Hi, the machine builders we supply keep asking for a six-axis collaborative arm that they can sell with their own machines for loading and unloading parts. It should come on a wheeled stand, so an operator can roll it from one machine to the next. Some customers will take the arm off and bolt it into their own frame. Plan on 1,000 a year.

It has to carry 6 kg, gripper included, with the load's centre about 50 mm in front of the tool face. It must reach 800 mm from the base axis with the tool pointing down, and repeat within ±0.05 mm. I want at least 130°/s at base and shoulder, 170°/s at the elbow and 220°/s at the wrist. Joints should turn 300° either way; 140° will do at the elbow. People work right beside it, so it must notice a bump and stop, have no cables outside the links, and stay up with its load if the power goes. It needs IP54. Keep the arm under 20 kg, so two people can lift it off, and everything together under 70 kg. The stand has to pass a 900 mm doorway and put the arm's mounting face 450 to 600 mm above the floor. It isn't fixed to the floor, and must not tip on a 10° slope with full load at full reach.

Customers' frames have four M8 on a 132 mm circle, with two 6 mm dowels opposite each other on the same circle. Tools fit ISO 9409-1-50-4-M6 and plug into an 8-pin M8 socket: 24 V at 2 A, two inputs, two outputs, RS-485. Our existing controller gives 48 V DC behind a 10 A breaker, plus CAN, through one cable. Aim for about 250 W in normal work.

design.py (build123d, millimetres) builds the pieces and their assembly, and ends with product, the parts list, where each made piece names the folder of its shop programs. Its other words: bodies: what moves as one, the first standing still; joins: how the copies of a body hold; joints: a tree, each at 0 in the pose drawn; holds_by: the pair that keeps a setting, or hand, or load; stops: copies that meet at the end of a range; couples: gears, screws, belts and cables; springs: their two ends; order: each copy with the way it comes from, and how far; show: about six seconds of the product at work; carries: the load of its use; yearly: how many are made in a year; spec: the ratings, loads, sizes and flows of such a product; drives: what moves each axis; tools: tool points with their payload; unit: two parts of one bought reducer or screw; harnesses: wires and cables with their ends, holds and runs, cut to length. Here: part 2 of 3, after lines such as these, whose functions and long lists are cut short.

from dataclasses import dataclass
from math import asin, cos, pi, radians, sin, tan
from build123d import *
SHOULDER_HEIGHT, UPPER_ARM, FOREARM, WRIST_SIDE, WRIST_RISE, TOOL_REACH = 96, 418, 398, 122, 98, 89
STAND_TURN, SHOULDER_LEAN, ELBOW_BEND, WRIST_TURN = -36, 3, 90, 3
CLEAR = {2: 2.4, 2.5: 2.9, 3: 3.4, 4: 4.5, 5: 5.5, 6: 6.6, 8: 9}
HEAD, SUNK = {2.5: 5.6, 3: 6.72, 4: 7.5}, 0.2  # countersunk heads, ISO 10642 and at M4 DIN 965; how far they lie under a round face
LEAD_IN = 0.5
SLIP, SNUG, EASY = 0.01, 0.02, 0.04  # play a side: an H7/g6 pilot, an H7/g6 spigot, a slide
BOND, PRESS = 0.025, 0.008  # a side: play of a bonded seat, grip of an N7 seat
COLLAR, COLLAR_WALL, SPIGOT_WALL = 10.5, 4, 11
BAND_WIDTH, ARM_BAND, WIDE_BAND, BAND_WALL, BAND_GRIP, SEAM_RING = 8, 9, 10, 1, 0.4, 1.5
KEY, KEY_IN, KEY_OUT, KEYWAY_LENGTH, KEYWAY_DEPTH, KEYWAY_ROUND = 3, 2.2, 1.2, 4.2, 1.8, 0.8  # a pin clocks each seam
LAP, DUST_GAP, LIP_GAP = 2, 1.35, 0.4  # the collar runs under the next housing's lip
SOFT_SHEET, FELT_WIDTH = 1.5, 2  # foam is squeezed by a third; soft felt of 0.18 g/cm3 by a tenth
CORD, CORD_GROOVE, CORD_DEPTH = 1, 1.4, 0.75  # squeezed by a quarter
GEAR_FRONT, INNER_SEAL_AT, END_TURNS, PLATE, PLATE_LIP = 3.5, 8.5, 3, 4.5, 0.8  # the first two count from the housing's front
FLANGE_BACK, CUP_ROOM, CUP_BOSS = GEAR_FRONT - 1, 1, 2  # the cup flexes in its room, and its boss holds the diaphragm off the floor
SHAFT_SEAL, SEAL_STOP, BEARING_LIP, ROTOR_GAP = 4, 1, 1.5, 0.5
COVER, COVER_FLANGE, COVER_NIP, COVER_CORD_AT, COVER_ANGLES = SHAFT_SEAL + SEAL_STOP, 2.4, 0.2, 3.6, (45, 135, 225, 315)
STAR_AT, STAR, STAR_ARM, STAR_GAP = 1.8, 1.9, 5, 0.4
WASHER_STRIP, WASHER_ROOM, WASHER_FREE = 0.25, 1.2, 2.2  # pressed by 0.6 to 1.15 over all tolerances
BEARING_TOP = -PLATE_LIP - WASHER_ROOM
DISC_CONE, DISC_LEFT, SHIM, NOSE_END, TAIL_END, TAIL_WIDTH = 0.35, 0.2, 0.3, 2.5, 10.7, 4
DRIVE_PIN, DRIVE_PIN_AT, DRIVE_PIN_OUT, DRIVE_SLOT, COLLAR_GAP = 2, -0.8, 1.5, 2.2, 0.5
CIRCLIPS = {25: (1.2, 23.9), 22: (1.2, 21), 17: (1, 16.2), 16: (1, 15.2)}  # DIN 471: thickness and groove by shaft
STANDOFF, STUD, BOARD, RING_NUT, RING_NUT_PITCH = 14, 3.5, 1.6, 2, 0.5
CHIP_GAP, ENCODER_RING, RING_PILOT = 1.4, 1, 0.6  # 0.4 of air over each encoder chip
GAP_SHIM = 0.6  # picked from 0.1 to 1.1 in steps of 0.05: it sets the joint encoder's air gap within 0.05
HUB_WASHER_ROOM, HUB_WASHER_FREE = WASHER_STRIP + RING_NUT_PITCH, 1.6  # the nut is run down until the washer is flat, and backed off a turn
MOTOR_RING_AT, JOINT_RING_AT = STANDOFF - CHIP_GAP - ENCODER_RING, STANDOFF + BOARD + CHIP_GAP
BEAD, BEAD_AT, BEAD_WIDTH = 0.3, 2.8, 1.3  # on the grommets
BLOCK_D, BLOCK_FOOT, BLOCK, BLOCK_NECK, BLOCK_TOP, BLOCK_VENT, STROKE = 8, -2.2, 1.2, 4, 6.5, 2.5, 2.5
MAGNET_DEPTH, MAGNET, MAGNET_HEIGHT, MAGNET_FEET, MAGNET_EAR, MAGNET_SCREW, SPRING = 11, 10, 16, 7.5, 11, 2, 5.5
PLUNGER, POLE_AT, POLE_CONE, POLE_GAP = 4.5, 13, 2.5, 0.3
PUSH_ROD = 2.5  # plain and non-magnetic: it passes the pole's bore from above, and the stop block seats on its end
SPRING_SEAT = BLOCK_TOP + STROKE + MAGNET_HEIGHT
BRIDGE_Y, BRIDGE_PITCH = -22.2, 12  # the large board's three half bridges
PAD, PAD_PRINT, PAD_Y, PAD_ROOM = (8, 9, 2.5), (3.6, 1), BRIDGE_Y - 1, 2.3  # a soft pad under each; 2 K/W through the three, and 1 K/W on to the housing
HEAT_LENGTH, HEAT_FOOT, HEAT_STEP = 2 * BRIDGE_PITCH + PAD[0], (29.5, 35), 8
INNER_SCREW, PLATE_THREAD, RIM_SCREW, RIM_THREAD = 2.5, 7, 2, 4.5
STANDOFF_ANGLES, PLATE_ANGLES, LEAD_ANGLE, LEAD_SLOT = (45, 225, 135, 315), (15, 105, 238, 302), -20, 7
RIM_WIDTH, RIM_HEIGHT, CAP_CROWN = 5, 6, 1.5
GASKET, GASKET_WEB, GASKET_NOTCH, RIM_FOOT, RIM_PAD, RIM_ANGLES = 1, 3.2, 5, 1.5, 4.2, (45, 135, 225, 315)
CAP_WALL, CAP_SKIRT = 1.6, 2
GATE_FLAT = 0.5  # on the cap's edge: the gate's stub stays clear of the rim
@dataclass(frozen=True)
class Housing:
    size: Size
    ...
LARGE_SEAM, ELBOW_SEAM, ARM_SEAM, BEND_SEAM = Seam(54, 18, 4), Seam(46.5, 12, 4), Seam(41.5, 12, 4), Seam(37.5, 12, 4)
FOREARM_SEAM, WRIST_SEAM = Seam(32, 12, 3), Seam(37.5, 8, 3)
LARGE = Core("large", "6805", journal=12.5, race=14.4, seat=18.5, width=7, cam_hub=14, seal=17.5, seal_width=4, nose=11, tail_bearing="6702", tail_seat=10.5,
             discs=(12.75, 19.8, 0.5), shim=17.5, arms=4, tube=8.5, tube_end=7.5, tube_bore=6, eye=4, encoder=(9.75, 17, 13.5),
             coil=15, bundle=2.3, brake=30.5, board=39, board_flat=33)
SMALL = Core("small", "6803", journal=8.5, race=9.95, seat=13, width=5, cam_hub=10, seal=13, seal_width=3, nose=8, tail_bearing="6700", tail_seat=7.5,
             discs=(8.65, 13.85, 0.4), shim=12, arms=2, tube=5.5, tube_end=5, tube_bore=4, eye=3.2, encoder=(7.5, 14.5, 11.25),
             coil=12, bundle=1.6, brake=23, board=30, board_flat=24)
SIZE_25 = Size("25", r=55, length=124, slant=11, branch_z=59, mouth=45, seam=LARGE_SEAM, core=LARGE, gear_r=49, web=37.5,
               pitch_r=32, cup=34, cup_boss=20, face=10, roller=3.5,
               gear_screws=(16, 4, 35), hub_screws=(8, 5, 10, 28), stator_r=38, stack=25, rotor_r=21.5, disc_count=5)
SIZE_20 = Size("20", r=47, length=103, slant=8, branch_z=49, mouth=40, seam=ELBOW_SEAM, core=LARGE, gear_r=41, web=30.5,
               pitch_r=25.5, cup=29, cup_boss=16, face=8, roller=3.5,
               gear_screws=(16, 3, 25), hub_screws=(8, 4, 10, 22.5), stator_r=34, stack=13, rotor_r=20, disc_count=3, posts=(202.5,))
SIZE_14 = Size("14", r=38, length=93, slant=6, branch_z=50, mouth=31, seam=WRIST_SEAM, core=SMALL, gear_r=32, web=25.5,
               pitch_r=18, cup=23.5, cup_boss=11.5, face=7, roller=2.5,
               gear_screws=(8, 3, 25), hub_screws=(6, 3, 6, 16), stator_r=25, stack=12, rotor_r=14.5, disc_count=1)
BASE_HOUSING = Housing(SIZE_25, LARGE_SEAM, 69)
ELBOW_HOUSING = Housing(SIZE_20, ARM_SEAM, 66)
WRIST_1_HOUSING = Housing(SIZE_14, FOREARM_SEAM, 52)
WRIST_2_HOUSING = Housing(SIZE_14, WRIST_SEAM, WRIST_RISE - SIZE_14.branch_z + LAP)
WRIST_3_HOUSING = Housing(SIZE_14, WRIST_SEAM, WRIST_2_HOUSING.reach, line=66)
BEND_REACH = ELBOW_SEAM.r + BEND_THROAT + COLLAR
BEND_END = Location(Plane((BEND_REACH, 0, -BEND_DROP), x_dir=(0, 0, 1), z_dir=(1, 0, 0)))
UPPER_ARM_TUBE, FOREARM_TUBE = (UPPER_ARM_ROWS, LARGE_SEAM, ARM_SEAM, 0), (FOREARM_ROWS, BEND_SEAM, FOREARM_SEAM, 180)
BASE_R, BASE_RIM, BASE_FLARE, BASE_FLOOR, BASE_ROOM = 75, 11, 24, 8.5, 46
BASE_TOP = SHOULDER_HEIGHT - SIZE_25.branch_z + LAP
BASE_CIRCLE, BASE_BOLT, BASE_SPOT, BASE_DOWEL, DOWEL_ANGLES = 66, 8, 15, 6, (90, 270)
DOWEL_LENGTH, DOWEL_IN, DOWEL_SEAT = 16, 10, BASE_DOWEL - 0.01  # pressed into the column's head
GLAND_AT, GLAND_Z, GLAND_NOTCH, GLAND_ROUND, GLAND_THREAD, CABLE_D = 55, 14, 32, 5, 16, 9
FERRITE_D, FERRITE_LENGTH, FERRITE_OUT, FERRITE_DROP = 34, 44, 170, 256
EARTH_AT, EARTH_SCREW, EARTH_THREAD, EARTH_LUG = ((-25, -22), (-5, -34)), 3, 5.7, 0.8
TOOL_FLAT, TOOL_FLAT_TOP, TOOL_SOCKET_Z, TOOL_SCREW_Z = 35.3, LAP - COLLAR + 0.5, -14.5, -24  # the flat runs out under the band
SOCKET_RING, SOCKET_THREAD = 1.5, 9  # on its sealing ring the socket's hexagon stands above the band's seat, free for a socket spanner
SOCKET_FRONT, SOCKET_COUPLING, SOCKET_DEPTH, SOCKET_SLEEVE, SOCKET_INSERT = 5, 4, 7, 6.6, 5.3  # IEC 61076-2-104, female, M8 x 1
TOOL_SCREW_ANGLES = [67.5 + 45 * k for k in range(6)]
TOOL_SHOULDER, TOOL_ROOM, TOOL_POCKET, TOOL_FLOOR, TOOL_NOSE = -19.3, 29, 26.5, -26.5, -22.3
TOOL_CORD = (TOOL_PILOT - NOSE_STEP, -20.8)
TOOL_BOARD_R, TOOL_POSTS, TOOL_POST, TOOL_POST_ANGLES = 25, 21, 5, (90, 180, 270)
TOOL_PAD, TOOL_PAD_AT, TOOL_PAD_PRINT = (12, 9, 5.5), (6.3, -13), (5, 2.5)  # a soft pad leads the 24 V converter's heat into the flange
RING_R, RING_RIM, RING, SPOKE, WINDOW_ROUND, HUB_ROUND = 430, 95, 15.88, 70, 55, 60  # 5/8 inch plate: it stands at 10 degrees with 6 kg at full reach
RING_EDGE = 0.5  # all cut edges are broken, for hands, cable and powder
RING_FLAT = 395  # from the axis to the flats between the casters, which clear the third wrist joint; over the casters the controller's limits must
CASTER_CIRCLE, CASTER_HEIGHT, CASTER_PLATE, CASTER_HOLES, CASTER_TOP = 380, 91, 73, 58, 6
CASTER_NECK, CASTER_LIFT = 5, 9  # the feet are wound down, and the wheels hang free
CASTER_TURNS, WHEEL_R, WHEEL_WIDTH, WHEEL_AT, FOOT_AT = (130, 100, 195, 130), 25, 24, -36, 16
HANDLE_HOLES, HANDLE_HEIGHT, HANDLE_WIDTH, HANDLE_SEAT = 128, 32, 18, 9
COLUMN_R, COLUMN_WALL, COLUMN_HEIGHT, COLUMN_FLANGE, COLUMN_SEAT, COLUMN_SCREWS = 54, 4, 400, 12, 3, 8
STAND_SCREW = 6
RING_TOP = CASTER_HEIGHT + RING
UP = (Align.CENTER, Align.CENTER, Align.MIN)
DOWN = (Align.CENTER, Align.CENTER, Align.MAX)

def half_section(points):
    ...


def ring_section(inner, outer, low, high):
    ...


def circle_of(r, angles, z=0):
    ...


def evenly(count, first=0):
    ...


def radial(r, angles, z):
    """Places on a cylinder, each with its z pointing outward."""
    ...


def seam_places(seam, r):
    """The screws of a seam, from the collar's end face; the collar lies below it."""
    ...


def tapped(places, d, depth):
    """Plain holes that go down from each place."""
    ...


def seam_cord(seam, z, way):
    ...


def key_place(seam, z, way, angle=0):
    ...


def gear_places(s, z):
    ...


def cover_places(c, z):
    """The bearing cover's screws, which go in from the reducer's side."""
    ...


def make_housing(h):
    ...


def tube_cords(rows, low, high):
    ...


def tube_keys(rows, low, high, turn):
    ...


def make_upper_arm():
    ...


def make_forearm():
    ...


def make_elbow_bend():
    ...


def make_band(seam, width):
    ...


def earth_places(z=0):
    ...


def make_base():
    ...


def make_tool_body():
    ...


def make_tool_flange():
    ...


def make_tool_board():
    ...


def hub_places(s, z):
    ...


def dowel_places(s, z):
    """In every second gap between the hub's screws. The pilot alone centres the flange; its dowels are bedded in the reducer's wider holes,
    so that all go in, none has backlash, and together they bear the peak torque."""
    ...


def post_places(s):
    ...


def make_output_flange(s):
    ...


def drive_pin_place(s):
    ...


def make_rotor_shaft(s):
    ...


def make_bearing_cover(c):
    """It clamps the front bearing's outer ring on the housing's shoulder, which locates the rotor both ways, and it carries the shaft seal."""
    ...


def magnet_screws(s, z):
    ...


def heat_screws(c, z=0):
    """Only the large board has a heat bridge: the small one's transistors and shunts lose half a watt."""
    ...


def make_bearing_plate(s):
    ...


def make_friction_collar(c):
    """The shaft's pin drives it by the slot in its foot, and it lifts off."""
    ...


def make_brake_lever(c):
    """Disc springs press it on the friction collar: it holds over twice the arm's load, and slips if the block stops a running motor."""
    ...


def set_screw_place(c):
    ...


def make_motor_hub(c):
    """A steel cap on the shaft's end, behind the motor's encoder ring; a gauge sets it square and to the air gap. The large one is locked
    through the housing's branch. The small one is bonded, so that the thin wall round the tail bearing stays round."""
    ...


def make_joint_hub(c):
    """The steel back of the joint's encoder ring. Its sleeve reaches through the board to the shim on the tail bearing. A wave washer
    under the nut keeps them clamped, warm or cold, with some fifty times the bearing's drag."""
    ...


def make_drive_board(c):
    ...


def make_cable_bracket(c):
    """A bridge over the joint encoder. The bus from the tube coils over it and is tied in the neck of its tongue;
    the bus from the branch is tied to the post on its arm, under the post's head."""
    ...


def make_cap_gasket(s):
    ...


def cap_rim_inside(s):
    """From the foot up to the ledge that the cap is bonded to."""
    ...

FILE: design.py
def make_cap_rim(s):
    outer = s.mouth + RIM_WIDTH
    with BuildPart() as rim:
        revolve(half_section([(outer, 0), (outer - 0.04, RIM_FOOT - 0.3), (s.cap_r + 1.5, RIM_HEIGHT), (s.cap_r + 0.15, RIM_HEIGHT),
                              (s.cap_r + 0.1, RIM_HEIGHT - CAP_WALL), *cap_rim_inside(s)[::-1]]), Axis.Z)
        with BuildSketch(Plane.XY.offset(RIM_FOOT)):
            with Locations(*circle_of(s.rim_circle + 3, RIM_ANGLES)):
                SlotCenterToCenter(6, RIM_PAD)
        extrude(amount=RIM_HEIGHT, taper=-1, mode=Mode.SUBTRACT)
        with Locations(*circle_of(s.rim_circle + 0.7, RIM_ANGLES)):  # pads that seat on the housing and set the gasket's squeeze
            Box(2.8, RIM_PAD, GASKET, align=DOWN)
        with Locations(*circle_of(s.rim_circle, RIM_ANGLES)):
            Hole(CLEAR[RIM_SCREW] / 2)
    return rim.part


def make_cap(s):
    """A shallow dome, centred by its skirt and bonded into the rim all round."""
    skirt, inner, end = s.cap_r - 1.6, s.cap_r - 2.7, -CAP_SKIRT
    with BuildPart() as cap:
        with BuildSketch(Plane.XZ):
            with BuildLine():
                TangentArc((0, CAP_WALL + CAP_CROWN), (s.cap_r, CAP_WALL), tangent=(1, 0))
                Polyline((s.cap_r, CAP_WALL), (s.cap_r, 0), (skirt, 0), (skirt - 0.1, end), (inner, end), (inner - 0.1, 0.2))
                TangentArc((0, CAP_CROWN), (inner - 0.1, 0.2), tangent=(1, 0))
                Line((0, CAP_CROWN), (0, CAP_WALL + CAP_CROWN))
            make_face()
        revolve(axis=Axis.Z)
        split(bisect_by=Plane.YZ.offset(s.cap_r - GATE_FLAT), keep=Keep.BOTTOM)
    return cap.part


# ---- Stand
def caster_screws():
    corners = [Pos(x * CASTER_HOLES / 2, y * CASTER_HOLES / 2) for x in (1, -1) for y in (1, -1)]
    return [caster * corner for caster in circle_of(CASTER_CIRCLE, evenly(4), RING) for corner in corners]


def handle_screws():
    return [handle * Pos(0, y * HANDLE_HOLES / 2) for handle in circle_of(CASTER_CIRCLE, (90, 270)) for y in (1, -1)]


def ring_plan():
    with BuildSketch() as windows:
        Circle(RING_R - RING_RIM)
        for a in (0, 90):
            Rectangle(2 * RING_R, SPOKE, rotation=a, mode=Mode.SUBTRACT)
        fillet([v for v in windows.vertices() if Vector(v).length > SPOKE], WINDOW_ROUND)
        fillet([v for v in windows.vertices() if Vector(v).length < SPOKE], HUB_ROUND)
    with BuildSketch() as plan:
        Circle(RING_R)
        Rectangle(2 * RING_FLAT, 2 * RING_FLAT, rotation=45, mode=Mode.INTERSECT)
        add(windows.sketch, mode=Mode.SUBTRACT)
    return plan.sketch


def make_stand_ring():
    with BuildPart() as ring:
        extrude(ring_plan(), RING)
        chamfer(ring.edges().filter_by(Axis.Z, reverse=True), RING_EDGE)
        with Locations(*caster_screws()):
            Hole(CLEAR[STAND_SCREW] / 2)
        with Locations(*handle_screws(), *circle_of(BASE_CIRCLE, evenly(COLUMN_SCREWS))):
            Hole(STAND_SCREW / 2)
        chamfer(ring.edges(Select.LAST).group_by(Axis.Z)[0], RING_EDGE)
    return ring.part


def make_column_tube():
    with BuildPart() as tube:
        revolve(ring_section(COLUMN_R - COLUMN_WALL, COLUMN_R, 0, COLUMN_HEIGHT - 2 * (COLUMN_FLANGE - COLUMN_SEAT)), Axis.Z)
    return tube.part


def column_flange_outline():
    bore, seat, floor = COLUMN_R - 9, COLUMN_R + 0.2, COLUMN_FLANGE - COLUMN_SEAT  # the tube is welded into this seat
    return [(bore, 0), (BASE_R, 0, 1), (BASE_R, COLUMN_FLANGE, 1), (seat, COLUMN_FLANGE, LEAD_IN), (seat, floor), (bore, floor)]


def column_flange(*holes):
    with BuildPart() as flange:
        revolve(half_section(column_flange_outline()), Axis.Z)
        for angles, d in holes:
            with Locations(*circle_of(BASE_CIRCLE, angles)):
                Hole(d / 2)
    return flange.part


def make_column_foot():
    return column_flange((evenly(COLUMN_SCREWS), CLEAR[STAND_SCREW]))


def make_column_head():
    return column_flange((evenly(4, 45), BASE_BOLT), (DOWEL_ANGLES, DOWEL_SEAT))


# The crossed rollers run round the cup, so that the output bearing adds no length
def raceway(s, play):
    """The crossed rollers are drawn as a vee between the two rings, and their seal is left out"""
    r, vee = s.roller_r + play, 0.7 * s.roller
    return [(r, s.roller_at - vee), (r + vee, s.roller_at), (r, s.roller_at + vee), (r, s.roller_end)]


def make_roller_outer(s):
    with BuildPart() as ring:
        revolve(half_section([(s.gear_r - SLIP, GEAR_FRONT), (s.gear_r - SLIP, s.teeth), (s.roller_r + 1, s.teeth), (s.roller_r + 1, s.roller_end),
                              *raceway(s, EASY)[::-1], (s.roller_r + EASY, GEAR_FRONT)]), Axis.Z)
        with Locations(*gear_places(s, s.gear_seat)):
            Cylinder(0.75 * s.gear_screws[1] + 0.75, s.web, align=DOWN, mode=Mode.SUBTRACT)
            Hole(CLEAR[s.gear_screws[1]] / 2)
    return ring.part


def make_roller_inner(s):
    """A dish round the cup. The cup's boss is screwed to its floor from within, and the output flange from without."""
    hole, room = s.pocket[0] + 0.5, s.pitch_r + CUP_ROOM
    with BuildPart() as ring:
        revolve(half_section([(hole, s.hub_face, LEAD_IN), (s.roller_r, s.hub_face, LEAD_IN), *raceway(s, 0), (room, s.roller_end),
                              (room, s.cup_at, 1), (hole, s.cup_at)]), Axis.Z)
        with Locations(*hub_places(s, 0)):
            Hole(s.hub_screws[1] / 2)
        with Locations(*dowel_places(s, 0)):
            Hole(s.dowel_hole / 2)
    return ring.part


def make_circular_spline(s):
    """Neither its teeth nor the flexspline's are drawn"""
    with BuildPart() as ring:
        revolve(half_section([(s.pitch_r + 0.1, s.teeth), (s.gear_r - SLIP, s.teeth), (s.gear_r - SLIP, s.web, LEAD_IN), (s.pitch_r + 0.1, s.web)]), Axis.Z)
        revolve(ring_section(s.gear_cord / 2 - 0.5, s.gear_cord / 2 + 1.6, s.web - 1.2, s.web), Axis.Z, mode=Mode.SUBTRACT)  # O-ring groove
        with Locations(*gear_places(s, 0)):
            Hole(CLEAR[s.gear_screws[1]] / 2)
    return ring.part


def make_flexspline(s):
    """Drawn as one with the clamp ring on its boss, which holds the inner seal, and without that ring's screws"""
    c, diaphragm, top = s.core, s.cup_at + CUP_BOSS, INNER_SEAL_AT + s.core.seal_width + LEAD_IN
    relief = s.pocket[0] + 0.5
    with BuildPart() as cup:
        revolve(half_section([(s.pilot, GEAR_FRONT + 0.5, 0.3), (relief, GEAR_FRONT + 0.5), (relief, s.cup_at), (s.cup_boss, s.cup_at),
                              (s.cup_boss, diaphragm), (s.pitch_r, diaphragm, 0.5),
                              (s.pitch_r, s.web - 0.5), (s.pitch_r - 0.6, s.web - 0.5), (s.pitch_r - 0.6, diaphragm + 0.6), (s.cup_boss, diaphragm + 0.6),
                              (s.cup_boss, top), (c.inner_seal, top, LEAD_IN), (c.inner_seal, INNER_SEAL_AT), (s.pilot, INNER_SEAL_AT)]), Axis.Z)
    return cup.part


def make_wave_generator(s):
    """Its ground hub runs in the shaft seal, and bears on the front bearing's inner ring with the gear's thrust."""
    with BuildPart() as cam:
        with BuildSketch(Plane.XY.offset(s.teeth)):
            Circle(s.pitch_r - 0.7)  # the oval cam in its thin bearing is drawn round
            with BuildSketch(mode=Mode.SUBTRACT):
                Circle(s.core.nose)
                Rectangle(2 * s.core.flats, 2 * s.pitch_r, mode=Mode.INTERSECT)
        extrude(amount=s.face - 0.5)
        revolve(half_section([(s.core.nose, s.web - 0.5), (s.core.cam_hub, s.web - 0.5), (s.core.cam_hub, s.front_bearing - 1),
                              (s.core.cam_hub - 0.4, s.front_bearing), (s.core.nose, s.front_bearing, 0.3)]), Axis.Z)
    return cam.part


def make_stator(s):
    r, bore, low, high = s.stator_r - BOND, s.rotor_r + 0.5, s.stack_at, s.stack_at + s.stack
    with BuildPart() as stator:
        revolve(ring_section(bore, r, low, high), Axis.Z)
        revolve(half_section([(bore + 1.5, low - END_TURNS, 1), (r - 2.5, low - END_TURNS, 1), (r - 2.5, high + END_TURNS, 1), (bore + 1.5, high + END_TURNS, 1)]), Axis.Z)
    return stator.part


def make_sleeve(inner, outer, height):
    """Any plain ring: rotor, shim, encoder ring or dust ring."""
    with BuildPart() as ring:
        revolve(ring_section(inner, outer, 0, height), Axis.Z)
    return ring.part


def make_dust_ring(s):
    return make_sleeve(*s.seam.felt, SOFT_SHEET)


def make_shaft_seal(r, seat, back):
    """Open toward the grease; its case is larger than the seat, and its lip smaller than the shaft."""
    case = seat + 0.1
    with BuildPart() as seal:
        revolve(half_section([(case, 0, 0.3), (case, back), (r + 0.3, back), (r - 0.2, 0.8), (r + 0.3, 0), (r + 1, 0), (r + 1.2, back - 0.8),
                              (case - 1, back - 0.8), (case - 1, 0)]), Axis.Z)
    return seal.part


def make_disc_spring(c):
    """Half flattened; the stack is still higher than its room, so that it presses."""
    inner, outer, thickness = c.discs
    with BuildPart() as disc:
        revolve(half_section([(outer, 0), (outer, thickness), (inner, DISC_CONE + thickness), (inner, DISC_CONE)]), Axis.Z)
    return disc.part


def make_wave_washer(inner, outer, room):
    """Nearly pressed to its room, and still a little higher. Its waves are drawn as one bow"""
    rise = room + 0.2 - WASHER_STRIP
    with BuildPart() as washer:
        with BuildSketch(Plane.XZ):
            with BuildLine():
                bows = [ThreePointArc((-outer - 0.2, rise + z), (0, z), (outer + 0.2, rise + z)) for z in (0, WASHER_STRIP)]
                for end in (0, 1):
                    Line(bows[0] @ end, bows[1] @ end)
            make_face()
        extrude(amount=outer + 1, both=True)
        revolve(ring_section(inner, outer, -1, WASHER_FREE), Axis.Z, mode=Mode.INTERSECT)
    return washer.part


def make_bearing_washer(c):
    return make_wave_washer(c.seat - 2, c.seat - 0.1, WASHER_ROOM)


def make_encoder_washer(c):
    return make_wave_washer(*c.hub_washer, HUB_WASHER_ROOM)


def make_gap_pad(size, groove, groove_y=0):
    """As it sits: the prints that the two parts over it press into it are drawn as one groove"""
    with BuildPart() as pad:
        Box(*size, align=UP)
        with Locations((0, groove_y, size[2])):
            Box(size[0], *groove, align=DOWN, mode=Mode.SUBTRACT)
    return pad.part


def bearing_ring(bore, race, seat, width, ball, outer):
    """The row of balls is drawn as a bead in the outer ring"""
    with BuildPart() as ring:
        inside, outside, edge = *((race + 0.3, seat) if outer else (bore, race)), 0.3 * ball
        revolve(half_section([(inside, 0, edge), (outside, 0, edge), (outside, width, edge), (inside, width, edge)]), Axis.Z)
        with Locations((0, 0, width / 2)):
            Torus(race + 0.7 * ball, ball if outer else ball + 0.02, mode=Mode.ADD if outer else Mode.SUBTRACT)
    return ring.part


def make_bearing_ring(c, outer):
    return bearing_ring(c.journal, c.race, c.seat, c.width, 1, outer)


def make_tail_bearing_ring(c, outer):
    """It centres the output tube's end in the rotor shaft; its outer ring floats."""
    return bearing_ring(c.tube_end, c.sleeve, c.tail_seat, TAIL_WIDTH, 0.6, outer)


def make_o_ring(bore, cord):
    with BuildPart() as ring:
        Torus((bore + cord) / 2, cord / 2)
    return ring.part


def make_circlip(shaft):
    """Without its lugs"""
    thickness, groove = CIRCLIPS[shaft]
    with BuildPart() as clip:
        with BuildSketch():
            Circle(0.6 * shaft)
            Circle(groove / 2, mode=Mode.SUBTRACT)
            with Locations((shaft / 2, 0)):
                Rectangle(8, 2, mode=Mode.SUBTRACT)
        extrude(amount=thickness)
    return clip.part


def make_grommet(c):
    r = c.tube_bore
    with BuildPart() as grommet:
        revolve(half_section([(r - 0.8, -4), (r, -4, 0.3), (r, -BEAD_AT - BEAD_WIDTH / 2), (r + BEAD, -BEAD_AT), (r + BEAD, 0.5 - BEAD_AT),
                              (r, 0.5 - BEAD_AT), (r, 0), (r + 1, 0), (r + 1, 1, 0.3), (r - 0.8, 1, 0.6)]), Axis.Z)
    return grommet.part


def make_brake_magnet():
    """Push solenoid with a flange and a conical pole; z = 0 is the bearing plate."""
    under, (guide, bore) = BLOCK_TOP + STROKE, (d / 2 + 0.05 for d in (PUSH_ROD, PLUNGER))
    with BuildPart() as magnet:
        with BuildSketch(Plane.XY.offset(under)):
            SlotCenterToCenter(2 * MAGNET_FEET, 4, rotation=90)
        extrude(amount=MAGNET_EAR - under)
        with Locations((0, 0, under)):
            Box(MAGNET_DEPTH, MAGNET, MAGNET_HEIGHT, align=UP)
        revolve(half_section([(0, under), (guide, under), (guide, POLE_AT), (bore, POLE_AT + POLE_CONE),
                              (bore, SPRING_SEAT), (0, SPRING_SEAT)]), Axis.Z, mode=Mode.SUBTRACT)
        with Locations((0, MAGNET_FEET), (0, -MAGNET_FEET)):
            Hole(2.2 / 2)
    return magnet.part


def make_brake_plunger():
    head, tip, r, rod = SPRING_SEAT + SPRING, POLE_AT + POLE_GAP, PLUNGER / 2, PUSH_ROD / 2
    with BuildPart() as plunger:
        revolve(half_section([(0, BLOCK_TOP - 2.4), (1, BLOCK_TOP - 2.4), (1, BLOCK_TOP), (rod, BLOCK_TOP),
                              (rod, tip), (r, tip + POLE_CONE), (r, head), (3, head), (3, head + 1), (0, head + 1)]), Axis.Z)
    return plunger.part


# ---- Bought: fasteners and fittings
def make_cap_screw(d, length):
    head, key = {2: (3.8, 1.5), 2.5: (4.5, 2), 3: (5.5, 2.5), 4: (7, 3), 5: (8.5, 4), 6: (10, 5), 8: (13, 6)}[d]
    with BuildPart() as screw:
        revolve(half_section([(0, -length), (d / 2, -length, 0.1 * d), (d / 2, 0), (head / 2, 0), (head / 2, d, 0.1 * d), (0, d)]), Axis.Z)
        with BuildSketch(Plane.XY.offset(d)):
            RegularPolygon(key / 2, 6, major_radius=False)
        extrude(amount=-0.55 * d, mode=Mode.SUBTRACT)
    return screw.part


def make_countersunk_screw(d, length):
    head, key = HEAD[d] / 2, {2.5: 1.5, 3: 2, 4: 2.5}[d]
    with BuildPart() as screw:
        revolve(half_section([(0, -length), (d / 2, -length, 0.1 * d), (d / 2, d / 2 - head), (head, 0), (0, 0)]), Axis.Z)
        with BuildSketch():
            RegularPolygon(key / 2, 6, major_radius=False)
        extrude(amount=-0.44 * d, mode=Mode.SUBTRACT)
    return screw.part


def make_set_screw(d):
    with BuildPart() as screw:
        revolve(half_section([(0, -2 * d), (d / 2, -2 * d, 0.12 * d), (d / 2, 0), (0, 0)]), Axis.Z)
        with BuildSketch():
            RegularPolygon(0.225 * d, 6, major_radius=False)
        extrude(amount=-0.75 * d, mode=Mode.SUBTRACT)
    return screw.part


def make_nut(d, flats, height, collar=0):
    with BuildPart() as nut:
        with BuildSketch():
            RegularPolygon(flats / 2, 6, major_radius=False)
        extrude(amount=height)
        if collar:
            with Locations((0, 0, height)):
                Cone(0.47 * flats, 0.4 * flats, collar, align=UP)
        Hole(d / 2)
    return nut.part


def make_dowel(d, length=None):
    length = length or 2 * d
    with BuildPart() as dowel:
        revolve(half_section([(0, 0), (d / 2, 0, 0.1 * d), (d / 2, length, 0.1 * d), (0, length)]), Axis.Z)
    return dowel.part


def make_drive_pin():
    """A coiled spring pin, which grips in the hardened shaft's hole. Its coils are drawn as a tube"""
    r, length = DRIVE_PIN / 2 + 0.05, 2 * DRIVE_PIN
    with BuildPart() as pin:
        revolve(half_section([(r - 0.4, 0), (r, 0, 0.2), (r, length, 0.2), (r - 0.4, length)]), Axis.Z)
    return pin.part


def make_standoff(height):
    with BuildPart() as standoff:
        with BuildSketch():
            RegularPolygon(2, 6, major_radius=False)
        extrude(amount=height)
        Cylinder(INNER_SCREW / 2, STUD, align=DOWN)
        add(tapped([Pos(0, 0, height)], INNER_SCREW, min(height - 0.5, 7)), mode=Mode.SUBTRACT)
    return standoff.part


def make_gland():
    with BuildPart() as gland:
        revolve(half_section([(0, -8), (8, -8), (8, 0), (7.6, 0), (7.6, 5.5), (10.6, 5.5), (10.6, 19), (7.6, 25), (0, 25)]), Axis.Z)
        with BuildSketch():
            RegularPolygon(9.5, 6, major_radius=False)
        extrude(amount=3.5)
        Hole(CABLE_D / 2)
    return gland.part


def make_ferrite():
    with BuildPart() as ferrite:
        with BuildSketch():
            RectangleRounded(FERRITE_D, FERRITE_D, 10)
        extrude(amount=FERRITE_LENGTH / 2, both=True)
        fillet(ferrite.edges().filter_by(Axis.Z, reverse=True), 4)
        Hole(CABLE_D / 2)
    return ferrite.part


def make_tool_socket():
    """The tool's plug screws into its mouth, and the plug's sleeve passes over the insert, whose contacts and key are left out"""
    front, sleeve, insert = SOCKET_FRONT, SOCKET_SLEEVE / 2, SOCKET_INSERT / 2
    step, floor = front - SOCKET_COUPLING, front - SOCKET_DEPTH
    with BuildPart() as plug:
        revolve(half_section([(0, -SOCKET_THREAD), (4, -SOCKET_THREAD), (4, 0), (4.5, 0), (4.5, front, 0.3), (4, front), (4, step), (sleeve, step),
                              (sleeve, floor), (insert, floor), (insert, front, 0.3), (0, front)]), Axis.Z)
        with BuildSketch():
            RegularPolygon(5, 6, major_radius=False, rotation=30)
            Circle(4, mode=Mode.SUBTRACT)
        extrude(amount=2)
    return plug.part


def make_handle():
    foot, top = HANDLE_HOLES / 2, HANDLE_HEIGHT
    with BuildPart() as handle:
        with BuildSketch(Plane.YZ) as bow:
            half = [(foot + 9, 0), (foot + 9, 12), (foot - 16, top), (foot - 18, top - 7), (foot - 7, 14), (foot - 7, 0)]
            Polygon(*half[:3], *[(-y, z) for y, z in half[2::-1] + half[:2:-1]], *half[3:], align=None)
            fillet([v for v in bow.vertices() if v.Y > 1], 14)
        extrude(amount=HANDLE_WIDTH / 2, both=True)
        fillet([e for f in handle.faces().filter_by(Axis.X) for e in f.edges() if e.center().Z > 1], 2.5)
        with Locations((0, foot, HANDLE_SEAT), (0, -foot, HANDLE_SEAT)):
            Cylinder(5.5, top, align=UP, mode=Mode.SUBTRACT)
            Hole(CLEAR[STAND_SCREW] / 2)
    return handle.part


def make_caster_plate():
    with BuildPart() as plate:
        with BuildSketch(Plane.XY.offset(CASTER_HEIGHT)):
            RectangleRounded(CASTER_PLATE, CASTER_PLATE, 7)
            with GridLocations(CASTER_HOLES, CASTER_HOLES, 2, 2):
                Circle(CLEAR[STAND_SCREW] / 2, mode=Mode.SUBTRACT)
        extrude(amount=-CASTER_TOP)
        with Locations((0, 0, CASTER_HEIGHT - CASTER_TOP)):
            Cylinder(30, CASTER_NECK, align=DOWN)
    return plate.part


def make_caster_body():
    """A bell over the levelling foot, with a window for its thumb wheel and a fork for the wheel."""
    top = CASTER_HEIGHT - CASTER_TOP - CASTER_NECK
    with BuildPart() as body:
        for x, r, z in ((FOOT_AT, 38, CASTER_LIFT + 2), (FOOT_AT - 3, 39, 50), (0, 33, top)):
            with BuildSketch(Plane.XY.offset(z)), Locations((x, 0)):
                Circle(r)
        loft()
        with BuildSketch(Plane.XZ) as cheek:
            Polygon((0, CASTER_LIFT + 8), (WHEEL_AT - 14, CASTER_LIFT + 14), (WHEEL_AT - 6, CASTER_LIFT + 50), (-20, top - 4), (0, top - 4), align=None)
            fillet(cheek.vertices().sort_by(Axis.X)[:2], 11)
        extrude(amount=WHEEL_WIDTH / 2 + 8, both=True)
        with Locations((WHEEL_AT, 0, CASTER_LIFT + WHEEL_R)):
            Cylinder(WHEEL_R + 2, WHEEL_WIDTH + 2, rotation=(90, 0, 0), mode=Mode.SUBTRACT)
            Cylinder(4, 2 * WHEEL_WIDTH, rotation=(90, 0, 0), mode=Mode.SUBTRACT)
        with Locations((FOOT_AT + 16, 0, 38)):
            Box(76, 46, 18, align=UP, mode=Mode.SUBTRACT)
        with Locations((FOOT_AT, 0, 0)):
            Cylinder(6, 68, align=UP, mode=Mode.SUBTRACT)
    return body.part


def make_caster_wheel():
    with BuildPart() as wheel:
        with Locations((WHEEL_AT, 0, CASTER_LIFT + WHEEL_R)):
            Cylinder(WHEEL_R, WHEEL_WIDTH, rotation=(90, 0, 0))
            fillet(wheel.edges().filter_by(GeomType.CIRCLE), 3)
            Cylinder(4, WHEEL_WIDTH + 18, rotation=(90, 0, 0))
    return wheel.part


def make_caster_foot():
    with BuildPart() as foot:
        with Locations((FOOT_AT, 0, 0)):
            Cone(32, 28, CASTER_LIFT + 1, align=UP)
            Cylinder(6, 68, align=UP)
        with BuildSketch(Plane.XY.offset(40)), Locations((FOOT_AT, 0)):
            Circle(21.5)
            with PolarLocations(23, 12):
                Circle(3.5, mode=Mode.SUBTRACT)
        extrude(amount=14)
    return foot.part


# ---- Frames, from the floor to the tool. OUT_n is the frame of a joint's output side.
STAND = Rot(0, 0, STAND_TURN)
RING_AT = STAND * Pos(0, 0, CASTER_HEIGHT)
COLUMN_AT = STAND * Pos(0, 0, RING_TOP)
BASE_AT = COLUMN_AT * Pos(0, 0, COLUMN_HEIGHT)
FERRITE_AT = BASE_AT * Rot(0, 0, -6) * Pos(FERRITE_OUT, 0, -FERRITE_DROP)
OUT_1 = BASE_AT * Pos(0, 0, BASE_TOP - LAP)
JOINT_1 = OUT_1 * Rot(0, 0, -90 - STAND_TURN)
OUT_2 = JOINT_1 * BASE_HOUSING.end * Pos(0, 0, -LAP)
JOINT_2 = OUT_2 * Rot(0, 0, -SHOULDER_LEAN)
UPPER_AT = JOINT_2 * BASE_HOUSING.end * Pos(0, 0, -BASE_HOUSING.reach)
JOINT_3 = UPPER_AT * Pos(0, 0, UPPER_ARM - ELBOW_HOUSING.reach) * Rot(180, 0, 0) * ELBOW_HOUSING.end.inverse()
OUT_3 = JOINT_3 * Rot(0, 0, 180 + ELBOW_BEND)
FOREARM_AT = OUT_3 * BEND_END * Pos(0, 0, -BEND_REACH)
JOINT_4 = FOREARM_AT * Pos(0, 0, FOREARM - WRIST_1_HOUSING.reach) * Rot(0, 180, 0) * WRIST_1_HOUSING.end.inverse()
OUT_4 = JOINT_4 * Rot(0, 0, -WRIST_TURN)
JOINT_5 = OUT_4 * Pos(0, 0, LAP) * WRIST_2_HOUSING.end.inverse()
OUT_5 = JOINT_5 * Rot(0, 0, 90)
JOINT_6 = OUT_5 * Pos(0, 0, LAP) * WRIST_3_HOUSING.end.inverse()
OUT_6 = JOINT_6


@dataclass(frozen=True)
class Joint:
    name: str
    piece: str
    housing: Housing
    at: Location
    out: Location
    case: str  # the link that carries the housing
    driven: str  # the link on the output flange
    speed: float

    size = property(lambda j: j.housing.size)


LINKS = ["base", "shoulder", "upper arm", "forearm", "wrist 1", "wrist 2", "tool"]
JOINTS = [Joint("J1", "Large housing", BASE_HOUSING, JOINT_1, OUT_1, "shoulder", "base", 150),
          Joint("J2", "Large housing", BASE_HOUSING, JOINT_2, OUT_2, "upper arm", "shoulder", 150),
          Joint("J3", "Elbow housing", ELBOW_HOUSING, JOINT_3, OUT_3, "upper arm", "forearm", 190),
          Joint("J4", "First wrist housing", WRIST_1_HOUSING, JOINT_4, OUT_4, "forearm", "wrist 1", 260),
          Joint("J5", "Second wrist housing", WRIST_2_HOUSING, JOINT_5, OUT_5, "wrist 1", "wrist 2", 260),
          Joint("J6", "Third wrist housing", WRIST_3_HOUSING, JOINT_6, OUT_6, "wrist 2", "tool", 260)]
TORQUES = {"25": (87, 204), "20": (52, 107), "14": (10, 36)}  # N m: the reducers' rating at 2000 rpm and their repeated peak
# Their limits for the mean torque of a cycle are 140, 64 and 14 N m.
# After gear and seals the motors give 117, 61 and 19 N m at the joints without end; the level arm with 6 kg at the flange asks 109, 51 and 9.4.
# The wrist's rating limits the payload to 5 kg at 50 mm beyond the flange, and to 4 kg at 100 mm.

# ---- Where each copy sits, on which body, and in which order
places, bodies, joins, order, parts = {}, {link: [] for link in LINKS}, [], [], {}


def point(frame, x=0, y=0, z=0):
    return [round(v, 3) for v in (frame * Pos(x, y, z)).position]


def way(frame, x=0, y=0, z=1):
    return [round(v, 6) for v in ((frame * Pos(x, y, z)).position - frame.position).normalized()]


def copy_of(piece, place, body):
    places.setdefault(piece, []).append(place)
    name = f"{piece}-{len(places[piece])}"
    bodies.setdefault(body, []).append(name)
    return name


def put(steps, names, frame=None, travel=0):
    """One step: the copies come along the frame's z, from below if travel is negative."""
    steps.append({"put": names, **({"from": way(frame, z=travel), "travel": abs(travel)} if travel else {})})
    return names[0] if len(names) == 1 else names


def fit(steps, piece, spots, body, travel=0):
    spots = spots if isinstance(spots, list) else [spots]
    return put(steps, [copy_of(piece, spot, body) for spot in spots], spots[0], travel)


def group(steps, name):
    steps.append({"group": name, "steps": []})
    return steps[-1]["steps"]


def fit_bearing(steps, number, place, outer_body, inner_body, travel):
    return put(steps, [copy_of(f"Bearing {number} outer", place, outer_body), copy_of(f"Bearing {number} inner", place, inner_body)], place, travel)


def press_pin(steps, piece, mouth, depth, into, body):
    joins.append([fit(steps, piece, mouth * Pos(0, 0, -depth), body, 30), into, "press"])

def build_joint(j):
    s, c, rotor, brake = j.size, j.size.core, f"{j.name} rotor", f"{j.name} brake"
    at = lambda z: j.at * Pos(0, 0, z)
    on = lambda frame, spots: [frame * spot for spot in spots]
    flipped = lambda spots: [spot * Rot(180, 0, 0) for spot in spots]
    far, magnet_at = s.length + 20, j.at * Pos(-c.brake, 0, s.deck)

    steps = group(order, rotor)
    shaft = fit(steps, f"Rotor shaft {s.name}", j.at, rotor)
    magnets = fit(steps, f"Motor rotor {s.name}", at(s.stack_at), rotor, far)
    rear = fit_bearing(steps, c.bearing, at(s.rear_bearing), j.case, rotor, far)
    press_pin(steps, "Drive pin", j.at * drive_pin_place(s), 2 * DRIVE_PIN - DRIVE_PIN_OUT, shaft, rotor)

    steps = group(order, brake)
    magnet = fit(steps, "Brake magnet", magnet_at, j.case)
    spring = fit(steps, "Brake spring", magnet_at * Pos(0, 0, SPRING_SEAT), j.case, 20)
    plunger = fit(steps, "Brake plunger", magnet_at, brake, 40)
    fit(steps, "Magnet base", magnet_at, j.case, -20)
    block = fit(steps, "Stop block", magnet_at, brake, -20)

    steps = group(order, f"{j.name} reducer")
    cup, hub = copy_of(f"Flexspline {s.name}", j.out, j.driven), copy_of(f"Crossed roller inner {s.name}", j.out, j.driven)
    put(steps, [cup, copy_of(f"Circular spline {s.name}", j.at, j.case), copy_of(f"Crossed roller outer {s.name}", j.at, j.case), hub])
    inner_seal = fit(steps, f"Inner seal {c.name}", j.out * Pos(0, 0, INNER_SEAL_AT + c.seal_width) * Rot(180, 0, 0), j.driven, -far)

    steps = group(order, f"{j.name} bearing cover")
    cover = fit(steps, f"Bearing cover {c.name}", at(s.web), j.case)
    seal = fit(steps, f"Shaft seal {c.name}", at(s.web), j.case, -20)
    roll_on(steps, at(s.web), j.case, (c.cover_spigot, COVER_CORD_AT))

    steps = group(order, f"{j.name} flange")
    flange = fit(steps, f"Output flange {s.name}", j.out, j.driven)
    press_pin(steps, "Seam key", j.out * key_place(s.seam, LAP, -1), 2 * KEY - KEY_OUT, flange, j.driven)
    for spot in dowel_places(s, s.hub_face):  # the flange lies with its recess on the anvil
        press_pin(steps, f"Hub dowel {s.hub_screws[1]}", j.out * spot, s.hub_screws[1], flange, j.driven)

    hubs = {}
    for name, frame, z, body, side in (("Motor", j.at, MOTOR_RING_AT, rotor, 1), ("Joint", j.out, JOINT_RING_AT, j.driven, -1)):
        steps = group(order, f"{j.name} {name.lower()} encoder")
        hubs[name] = fit(steps, f"{name} encoder hub {c.name}", frame * Pos(0, 0, s.deck), body)
        joins.append([fit(steps, f"Encoder ring {c.name}", frame * Pos(0, 0, s.deck + z), body, 20 * side), hubs[name], "glue"])

    steps, lever_body = group(order, j.name), f"{j.name} lever"
    housing = fit(steps, j.piece, j.at, j.case)
    front = fit_bearing(steps, c.bearing, at(s.front_bearing), j.case, rotor, -far)
    stator = fit(steps, f"Motor stator {s.name}", j.at, j.case, far)
    put(steps, [f"@{rotor}"], j.at, far)  # a sleeve from the reducer's side backs both rings of the bearing
    put(steps, [f"@{j.name} bearing cover"], j.at, -far)
    fit(steps, "Cover screw", on(j.at, cover_places(c, s.web + SUNK)), j.case, far)
    fit(steps, f"Bearing wave washer {c.name}", at(s.deck + BEARING_TOP), j.case, far)
    plate = fit(steps, f"Bearing plate {s.name}", j.at, j.case, far)
    fit(steps, "Plate screw", on(j.at, circle_of(s.plate_circle, PLATE_ANGLES, s.deck)), j.case, far)

    fit(steps, f"Reducer O-ring {s.name}", at(s.web - 0.6), j.case, -far)
    cam = fit(steps, f"Wave generator {s.name}", j.at, rotor, -far)  # anaerobic sealant in its bore keeps the grease in, and sets hard at the flats
    clips = [fit(steps, f"Circlip {2 * c.nose:g}", at(s.nose_clip), rotor, -far)]
    put(steps, [f"@{j.name} reducer"], j.at, -far)
    fit(steps, f"Reducer screw M{s.gear_screws[1]}", on(j.at, flipped(gear_places(s, s.gear_seat))), j.case, far)
    put(steps, [f"@{j.name} flange"], j.at, -far)  # with medium-strength retaining compound on its dowels, which a puller breaks
    fit(steps, f"Hub screw M{s.hub_screws[1]}", on(j.out, flipped(hub_places(s, s.recess))), j.driven, far)
    for spot in post_places(s):
        fit(steps, "Tie post", j.out * spot, j.driven, far)
    front_grommet = fit(steps, f"Grommet {c.name}", j.out * Pos(0, 0, s.recess) * Rot(180, 0, 0), j.driven, far)
    roll_on(steps, j.out, j.driven, seam_cord(s.seam, LAP, -1))
    felt = fit(steps, f"Dust ring {s.name}", at(LAP + DUST_GAP - SOFT_SHEET), j.case, -far)

    put(steps, [f"@{brake}"], j.at, far)
    fit(steps, "Magnet screw", on(j.at, magnet_screws(s, s.deck + MAGNET_EAR)), j.case, far)
    friction = fit(steps, f"Friction collar {c.name}", at(s.deck), rotor, far)
    lever = fit(steps, f"Brake lever {c.name}", at(s.deck + STAR_AT), lever_body, far)
    for k in range(s.disc_count):
        fit(steps, f"Disc spring {c.name}", at(s.deck + STAR_AT + STAR + k * c.discs[2]), lever_body, far)
    fit(steps, f"Clutch shim {c.name}", at(s.clip_at - SHIM), rotor, far)  # picked with a torque wrench: the levers slip at 2.5, 1.25 and 0.3 N m
    clips.append(fit(steps, f"Circlip {2 * c.journal:g}", at(s.clip_at), rotor, far))
    fit_bearing(steps, c.tail_bearing, at(s.tail_at), rotor, j.driven, far)
    put(steps, [f"@{j.name} motor encoder"], j.at, far)
    if c is LARGE:
        fit(steps, "Set screw", at(s.deck) * set_screw_place(c), rotor, far)
    else:
        joins.append([hubs["Motor"], shaft, "glue"])  # medium-strength retaining compound; a forked wedge over the circlip breaks it

    if c is LARGE:
        bridge = fit(steps, "Heat bridge", at(s.deck), j.case, far)  # on thermal paste
        fit(steps, "Bridge screw", on(j.at, heat_screws(c, s.deck + HEAT_STEP)), j.case, far)
        pads = fit(steps, "Gap pad", [j.at * Pos(k * BRIDGE_PITCH, PAD_Y, s.deck + STANDOFF - PAD_ROOM) for k in (-1, 0, 1)], j.case, far)
        joins.extend([pad, bridge, "glue"] for pad in pads)
    fit(steps, "Standoff", on(j.at, circle_of(c.posts, STANDOFF_ANGLES, s.deck)), j.case, far)
    board = fit(steps, f"Drive board {c.name}", at(s.deck + STANDOFF), j.case, far)
    fit(steps, "Board screw", on(j.at, circle_of(c.posts, STANDOFF_ANGLES[2:], s.board_top)), j.case, far)
    fit(steps, f"Encoder shim {c.name}", j.out * Pos(0, 0, s.deck + TAIL_END), j.driven, far)  # gauged from the chip down to the bearing, and on the hub
    put(steps, [f"@{j.name} joint encoder"], j.at, far)
    fit(steps, f"Encoder wave washer {c.name}", j.out * Pos(0, 0, s.hub_top), j.driven, far)
    fit(steps, f"Encoder nut {c.name}", j.out * Pos(0, 0, s.tube_top - RING_NUT), j.driven, far)  # with it off, hub and board lift out
    rear_grommet = fit(steps, f"Grommet {c.name}", j.out * Pos(0, 0, s.tube_top), j.driven, far)  # the bracket keeps it in
    bracket = fit(steps, f"Cable bracket {c.name}", at(s.board_top), j.case, far)
    fit(steps, "Bracket screw", on(j.at, circle_of(c.posts, STANDOFF_ANGLES[:2], s.bracket_top)), j.case, far)

    joins.extend([[seal, cover, "press"], [inner_seal, cup, "press"], [front[0], housing, "press"], [front[1], shaft, "press"], [rear[1], shaft, "press"],
                  [stator, housing, "glue"], [felt, housing, "glue"], [magnets, shaft, "glue"], *[[clip, shaft, "snap"] for clip in clips],
                  [front_grommet, flange, "snap"], [rear_grommet, flange, "press"]])
    parts[j.name] = dict(stator=stator, magnets=magnets, cup=cup, cam=cam, magnet=magnet, plunger=plunger, spring=spring, block=block, plate=plate,
                         lever=lever, friction=friction, board=board, bracket=bracket)


def close_seam(steps, seam, end, body, band):
    """Radial screws, and the band that is stretched over them. end: the collar's end face."""
    for spot in seam_places(seam, seam.groove - SUNK):
        fit(steps, f"Seam screw M{seam.thread}", end * spot, body, 15)
    steps.append({"put": [copy_of(band, end * Pos(0, 0, -COLLAR), body)], "in_place": "opened"})


def close_cap(j):
    s, face = j.size, j.at * j.size.cap_face
    steps = group(order, f"{j.name} cover")
    rim = fit(steps, f"Cap rim {s.name}", face * Pos(0, 0, GASKET), j.case)
    joins.append([fit(steps, f"Cap {s.name}", face * Pos(0, 0, GASKET + RIM_HEIGHT - CAP_WALL), j.case, 30), rim, "glue"])
    fit(order, f"Cap gasket {s.name}", face, j.case, 30)
    put(order, [f"@{j.name} cover"], face, 30)
    fit(order, "Rim screw", [face * spot for spot in circle_of(s.rim_circle, RIM_ANGLES, GASKET + RIM_FOOT)], j.case, 30)


def roll_on(steps, frame, body, *cords):
    for r, z in cords:
        steps.append({"put": [copy_of(f"O-ring {2 * (r - CORD):g}", frame * Pos(0, 0, z), body)], "in_place": "opened"})


def build_tube(piece, frame, body, *tube):
    steps = group(order, f"{body} tube")
    name = fit(steps, piece, frame, body)
    for spot in tube_keys(*tube):
        press_pin(steps, "Seam key", frame * spot, 2 * KEY - KEY_OUT, name, body)
    roll_on(steps, frame, body, *tube_cords(*tube[:3]))
    return f"@{body} tube"


def build_stand():
    steps = group(order, "column")  # two MIG fillet welds
    foot = fit(steps, "Column foot", COLUMN_AT, "base")
    tube = fit(steps, "Column tube", COLUMN_AT * Pos(0, 0, COLUMN_FLANGE - COLUMN_SEAT), "base", 20)
    head = fit(steps, "Column head", BASE_AT * Rot(180, 0, 0), "base", -20)
    joins.extend([[tube, foot, "weld"], [tube, head, "weld"]])
    for spot in circle_of(BASE_CIRCLE, DOWEL_ANGLES):
        press_pin(steps, "Base dowel", BASE_AT * spot, DOWEL_IN, head, "base")
    fit(order, "Stand ring", RING_AT, "base")
    fit(order, "Handle", [STAND * spot for spot in circle_of(CASTER_CIRCLE, (90, 270), RING_TOP)], "base", 30)
    fit(order, "Stand screw", [RING_AT * spot * Pos(0, 0, RING + HANDLE_SEAT) for spot in handle_screws()], "base", 30)
    for spot, turn in zip(circle_of(CASTER_CIRCLE, evenly(4)), CASTER_TURNS):
        swivel = STAND * spot * Rot(0, 0, turn)
        put(order, [copy_of("Caster plate", STAND * spot, "base"), *[copy_of(f"Caster {name}", swivel, "base") for name in ("body", "wheel", "foot")]], STAND, -30)
        for corner in circle_of(CASTER_HOLES / 2 ** 0.5, evenly(4, 45), CASTER_HEIGHT - CASTER_TOP):  # each nut is held under its hole from the side
            order.append({"put": [copy_of("Caster nut", STAND * spot * corner * Rot(180, 0, 30), "base")], "from": way(STAND * spot * corner, 1, 0, 0), "travel": 30})
    fit(order, "Caster screw", [RING_AT * spot for spot in caster_screws()], "base", 30)
    put(order, ["@column"], STAND, 30)
    for spot in circle_of(BASE_CIRCLE, evenly(COLUMN_SCREWS), COLUMN_FLANGE):  # in from the side, under the column's head
        outward = [RING_R * v for v in way(COLUMN_AT * spot, 1, 0, 0)]
        order.append({"put": [copy_of("Stand screw", COLUMN_AT * spot, "base")], "path": [[0, 0, 50], outward]})


def build_tool_end():
    steps = group(order, "tool end")
    flange = fit(steps, "Tool flange", OUT_6, "tool")
    roll_on(steps, OUT_6, "tool", TOOL_CORD)
    posts = lambda z: [OUT_6 * spot for spot in circle_of(TOOL_POSTS, TOOL_POST_ANGLES, TOOL_FLOOR + z)]
    fit(steps, "Tool standoff", posts(0), "tool", 30)
    joins.append([fit(steps, "Tool gap pad", OUT_6 * Pos(*TOOL_PAD_AT, TOOL_FLOOR), "tool", 30), flange, "glue"])
    fit(steps, "Tool board", OUT_6 * Pos(0, 0, TOOL_FLOOR + TOOL_POST), "tool", 30)
    fit(steps, "Board screw", posts(TOOL_POST + BOARD), "tool", 30)
    fit(steps, "Tool body", OUT_6, "tool", 40)
    for spot in radial(WRIST_SEAM.r - SUNK, TOOL_SCREW_ANGLES, TOOL_SCREW_Z):
        fit(steps, "Tool screw", OUT_6 * spot, "tool", 15)
    fit(steps, "Socket sealing ring", OUT_6 * radial(TOOL_FLAT, [0], TOOL_SOCKET_Z)[0], "tool", 15)
    fit(steps, "Tool socket", OUT_6 * radial(TOOL_FLAT + SOCKET_RING, [0], TOOL_SOCKET_Z)[0], "tool", 15)


def build_shoulder():
    """On the bench, and from the arm toward the base, so that a straight driver reaches all round each seam."""
    tube, end = build_tube("Upper arm", UPPER_AT, "upper arm", *UPPER_ARM_TUBE), JOINT_2 * BASE_HOUSING.end
    steps = group(order, "shoulder")
    put(steps, ["@J2"])
    fit(steps, "Seam ring", end * Pos(0, 0, -SEAM_RING), "upper arm", 20)
    put(steps, [tube], UPPER_AT, 30)
    close_seam(steps, LARGE_SEAM, end, "upper arm", "Shoulder arm band")
    put(steps, ["@J1"], JOINT_2, -30)
    close_seam(steps, LARGE_SEAM, OUT_2 * Pos(0, 0, LAP), "shoulder", "Large band")


def build_arm():
    j3, j4, j5, j6 = JOINTS[2:]
    fit(order, "Base", BASE_AT, "base", 30)
    fit(order, "Base bolt", [BASE_AT * spot for spot in circle_of(BASE_CIRCLE, evenly(4, 45), BASE_RIM)], "base", 60)
    fit(order, "Cable gland", BASE_AT * radial(GLAND_AT, [0], GLAND_Z)[0], "base", 40)
    fit(order, "Earth washer", [BASE_AT * spot for spot in earth_places(EARTH_LUG)], "base", 50)
    fit(order, "Earth screw", [BASE_AT * spot for spot in earth_places(EARTH_LUG + 0.5)], "base", 50)
    fit(order, "Cable ferrite", FERRITE_AT, "base", 320)
    put(order, ["@shoulder"], JOINT_1, 30)
    close_seam(order, LARGE_SEAM, OUT_1 * Pos(0, 0, LAP), "base", "Large band")
    put(order, ["@J3"], UPPER_AT, 30)
    close_seam(order, ARM_SEAM, JOINT_3 * j3.housing.end, "upper arm", "Upper arm band")
    fit(order, "Elbow bend", OUT_3, "forearm", -30)
    close_seam(order, ELBOW_SEAM, OUT_3 * Pos(0, 0, LAP), "forearm", "Elbow band")
    put(order, [build_tube("Forearm", FOREARM_AT, "forearm", *FOREARM_TUBE)], FOREARM_AT, 30)
    close_seam(order, BEND_SEAM, OUT_3 * BEND_END, "forearm", "Bend band")
    put(order, ["@J4"], FOREARM_AT, 30)
    close_seam(order, FOREARM_SEAM, JOINT_4 * j4.housing.end, "forearm", "Forearm band")
    for j, name in ((j4, "@J5"), (j5, "@J6"), (j6, "@tool end")):
        put(order, [name], j.out, -30)
        close_seam(order, WRIST_SEAM, j.out * Pos(0, 0, LAP), j.driven, "Wrist band")


for joint in JOINTS:
    build_joint(joint)
build_tool_end()
build_shoulder()
build_stand()
build_arm()
for joint in JOINTS:
    close_cap(joint)


def copies(piece, shape):
    return [place * shape for place in places[piece]]


if __name__ == "__main__":
    assembly = Compound(children=[
        *copies("Stand ring", make_stand_ring()),  # Stand ring
        *copies("Caster plate", make_caster_plate()),  # Caster plate
        *copies("Caster body", make_caster_body()),  # Caster body
        *copies("Caster wheel", make_caster_wheel()),  # Caster wheel
        *copies("Caster foot", make_caster_foot()),  # Caster foot
        *copies("Handle", make_handle()),  # Handle
        *copies("Column foot", make_column_foot()),  # Column foot
        *copies("Column tube", make_column_tube()),  # Column tube
        *copies("Column head", make_column_head()),  # Column head
        *copies("Base", make_base()),  # Base
        *copies("Cable gland", make_gland()),  # Cable gland
        *copies("Cable ferrite", make_ferrite()),  # Cable ferrite
        *copies("Large housing", make_housing(BASE_HOUSING)),  # Large housing
        *copies("Upper arm", make_upper_arm()),  # Upper arm
        *copies("Elbow housing", make_housing(ELBOW_HOUSING)),  # Elbow housing
        *copies("Elbow bend", make_elbow_bend()),  # Elbow bend
        *copies("Forearm", make_forearm()),  # Forearm
        *copies("First wrist housing", make_housing(WRIST_1_HOUSING)),  # First wrist housing
        *copies("Second wrist housing", make_housing(WRIST_2_HOUSING)),  # Second wrist housing
        *copies("Third wrist housing", make_housing(WRIST_3_HOUSING)),  # Third wrist housing
        *copies("Tool body", make_tool_body()),  # Tool body
        *copies("Tool flange", make_tool_flange()),  # Tool flange
        *copies("Tool board", make_tool_board()),  # Tool board
        *copies("Tool socket", make_tool_socket()),  # Tool socket
        *copies("Socket sealing ring", make_sleeve(4.1, 5.7, SOCKET_RING)),  # Socket sealing ring
        *copies("Large band", make_band(LARGE_SEAM, BAND_WIDTH)),  # Large band
        *copies("Elbow band", make_band(ELBOW_SEAM, BAND_WIDTH)),  # Elbow band
        *copies("Wrist band", make_band(WRIST_SEAM, BAND_WIDTH)),  # Wrist band
        *copies("Shoulder arm band", make_band(LARGE_SEAM, ARM_BAND)),  # Shoulder arm band
        *copies("Upper arm band", make_band(ARM_SEAM, WIDE_BAND)),  # Upper arm band
        *copies("Bend band", make_band(BEND_SEAM, WIDE_BAND)),  # Bend band
        *copies("Forearm band", make_band(FOREARM_SEAM, WIDE_BAND)),  # Forearm band
        *copies("Seam ring", make_band(LARGE_SEAM, SEAM_RING)),  # Seam ring
        *copies("Cap gasket 25", make_cap_gasket(SIZE_25)),  # Cap gasket 25
        *copies("Cap rim 25", make_cap_rim(SIZE_25)),  # Cap rim 25
        *copies("Cap 25", make_cap(SIZE_25)),  # Cap 25
        *copies("Output flange 25", make_output_flange(SIZE_25)),  # Output flange 25
        *copies("Crossed roller outer 25", make_roller_outer(SIZE_25)),  # Crossed roller outer 25
        *copies("Crossed roller inner 25", make_roller_inner(SIZE_25)),  # Crossed roller inner 25
        *copies("Circular spline 25", make_circular_spline(SIZE_25)),  # Circular spline 25
        *copies("Flexspline 25", make_flexspline(SIZE_25)),  # Flexspline 25
        *copies("Wave generator 25", make_wave_generator(SIZE_25)),  # Wave generator 25
        *copies("Motor stator 25", make_stator(SIZE_25)),  # Motor stator 25
        *copies("Rotor shaft 25", make_rotor_shaft(SIZE_25)),  # Rotor shaft 25
        *copies("Bearing plate 25", make_bearing_plate(SIZE_25)),  # Bearing plate 25
        *copies("Motor rotor 25", make_sleeve(SIZE_25.core.middle, SIZE_25.rotor_r, SIZE_25.stack)),  # Motor rotor 25
        *copies("Reducer O-ring 25", make_o_ring(SIZE_25.gear_cord, 1.5)),  # Reducer O-ring 25
        *copies("Dust ring 25", make_dust_ring(SIZE_25)),  # Dust ring 25
        *copies("Cap gasket 20", make_cap_gasket(SIZE_20)),  # Cap gasket 20
        *copies("Cap rim 20", make_cap_rim(SIZE_20)),  # Cap rim 20
        *copies("Cap 20", make_cap(SIZE_20)),  # Cap 20
        *copies("Output flange 20", make_output_flange(SIZE_20)),  # Output flange 20
        *copies("Crossed roller outer 20", make_roller_outer(SIZE_20)),  # Crossed roller outer 20
        *copies("Crossed roller inner 20", make_roller_inner(SIZE_20)),  # Crossed roller inner 20
        *copies("Circular spline 20", make_circular_spline(SIZE_20)),  # Circular spline 20
        *copies("Flexspline 20", make_flexspline(SIZE_20)),  # Flexspline 20
        *copies("Wave generator 20", make_wave_generator(SIZE_20)),  # Wave generator 20
        *copies("Motor stator 20", make_stator(SIZE_20)),  # Motor stator 20
        *copies("Rotor shaft 20", make_rotor_shaft(SIZE_20)),  # Rotor shaft 20
        *copies("Bearing plate 20", make_bearing_plate(SIZE_20)),  # Bearing plate 20
        *copies("Motor rotor 20", make_sleeve(SIZE_20.core.middle, SIZE_20.rotor_r, SIZE_20.stack)),  # Motor rotor 20
        *copies("Reducer O-ring 20", make_o_ring(SIZE_20.gear_cord, 1.5)),  # Reducer O-ring 20
        *copies("Dust ring 20", make_dust_ring(SIZE_20)),  # Dust ring 20
        *copies("Cap gasket 14", make_cap_gasket(SIZE_14)),  # Cap gasket 14
        *copies("Cap rim 14", make_cap_rim(SIZE_14)),  # Cap rim 14
        *copies("Cap 14", make_cap(SIZE_14)),  # Cap 14
        *copies("Output flange 14", make_output_flange(SIZE_14)),  # Output flange 14
        *copies("Crossed roller outer 14", make_roller_outer(SIZE_14)),  # Crossed roller outer 14
        *copies("Crossed roller inner 14", make_roller_inner(SIZE_14)),  # Crossed roller inner 14
        *copies("Circular spline 14", make_circular_spline(SIZE_14)),  # Circular spline 14
        *copies("Flexspline 14", make_flexspline(SIZE_14)),  # Flexspline 14
        *copies("Wave generator 14", make_wave_generator(SIZE_14)),  # Wave generator 14
        *copies("Motor stator 14", make_stator(SIZE_14)),  # Motor stator 14
        *copies("Rotor shaft 14", make_rotor_shaft(SIZE_14)),  # Rotor shaft 14
        *copies("Bearing plate 14", make_bearing_plate(SIZE_14)),  # Bearing plate 14
        *copies("Motor rotor 14", make_sleeve(SIZE_14.core.middle, SIZE_14.rotor_r, SIZE_14.stack)),  # Motor rotor 14
        *copies("Reducer O-ring 14", make_o_ring(SIZE_14.gear_cord, 1.5)),  # Reducer O-ring 14
        *copies("Dust ring 14", make_dust_ring(SIZE_14)),  # Dust ring 14
        *copies("Bearing 6805 outer", make_bearing_ring(LARGE, outer=True)),  # Bearing 6805 outer
        *copies("Bearing 6805 inner", make_bearing_ring(LARGE, outer=False)),  # Bearing 6805 inner
        *copies("Bearing 6702 outer", make_tail_bearing_ring(LARGE, outer=True)),  # Bearing 6702 outer
        *copies("Bearing 6702 inner", make_tail_bearing_ring(LARGE, outer=False)),  # Bearing 6702 inner
        *copies("Bearing cover large", make_bearing_cover(LARGE)),  # Bearing cover large
        *copies("Shaft seal large", make_shaft_seal(LARGE.cam_hub, LARGE.seal, SHAFT_SEAL)),  # Shaft seal large
        *copies("Inner seal large", make_shaft_seal(LARGE.spout, LARGE.inner_seal, LARGE.seal_width)),  # Inner seal large
        *copies("Bearing wave washer large", make_bearing_washer(LARGE)),  # Bearing wave washer large
        *copies("Brake lever large", make_brake_lever(LARGE)),  # Brake lever large
        *copies("Friction collar large", make_friction_collar(LARGE)),  # Friction collar large
        *copies("Disc spring large", make_disc_spring(LARGE)),  # Disc spring large
        *copies("Clutch shim large", make_sleeve(LARGE.journal + EASY, LARGE.shim, SHIM)),  # Clutch shim large
        *copies("Motor encoder hub large", make_motor_hub(LARGE)),  # Motor encoder hub large
        *copies("Joint encoder hub large", make_joint_hub(LARGE)),  # Joint encoder hub large
        *copies("Encoder ring large", make_sleeve(*LARGE.encoder[:2], ENCODER_RING)),  # Encoder ring large
        *copies("Drive board large", make_drive_board(LARGE)),  # Drive board large
        *copies("Encoder shim large", make_sleeve(LARGE.tube_end + SNUG, LARGE.tube_end + 1, GAP_SHIM)),  # Encoder shim large
        *copies("Encoder wave washer large", make_encoder_washer(LARGE)),  # Encoder wave washer large
        *copies("Encoder nut large", make_nut(2 * LARGE.tube_end, 2 * LARGE.tube_end + 3, RING_NUT)),  # Encoder nut large
        *copies("Grommet large", make_grommet(LARGE)),  # Grommet large
        *copies("Cable bracket large", make_cable_bracket(LARGE)),  # Cable bracket large
        *copies("Bearing 6803 outer", make_bearing_ring(SMALL, outer=True)),  # Bearing 6803 outer
        *copies("Bearing 6803 inner", make_bearing_ring(SMALL, outer=False)),  # Bearing 6803 inner
        *copies("Bearing 6700 outer", make_tail_bearing_ring(SMALL, outer=True)),  # Bearing 6700 outer
        *copies("Bearing 6700 inner", make_tail_bearing_ring(SMALL, outer=False)),  # Bearing 6700 inner
        *copies("Bearing cover small", make_bearing_cover(SMALL)),  # Bearing cover small
        *copies("Shaft seal small", make_shaft_seal(SMALL.cam_hub, SMALL.seal, SHAFT_SEAL)),  # Shaft seal small
        *copies("Inner seal small", make_shaft_seal(SMALL.spout, SMALL.inner_seal, SMALL.seal_width)),  # Inner seal small
        *copies("Bearing wave washer small", make_bearing_washer(SMALL)),  # Bearing wave washer small
        *copies("Brake lever small", make_brake_lever(SMALL)),  # Brake lever small
        *copies("Friction collar small", make_friction_collar(SMALL)),  # Friction collar small
        *copies("Disc spring small", make_disc_spring(SMALL)),  # Disc spring small
        *copies("Clutch shim small", make_sleeve(SMALL.journal + EASY, SMALL.shim, SHIM)),  # Clutch shim small
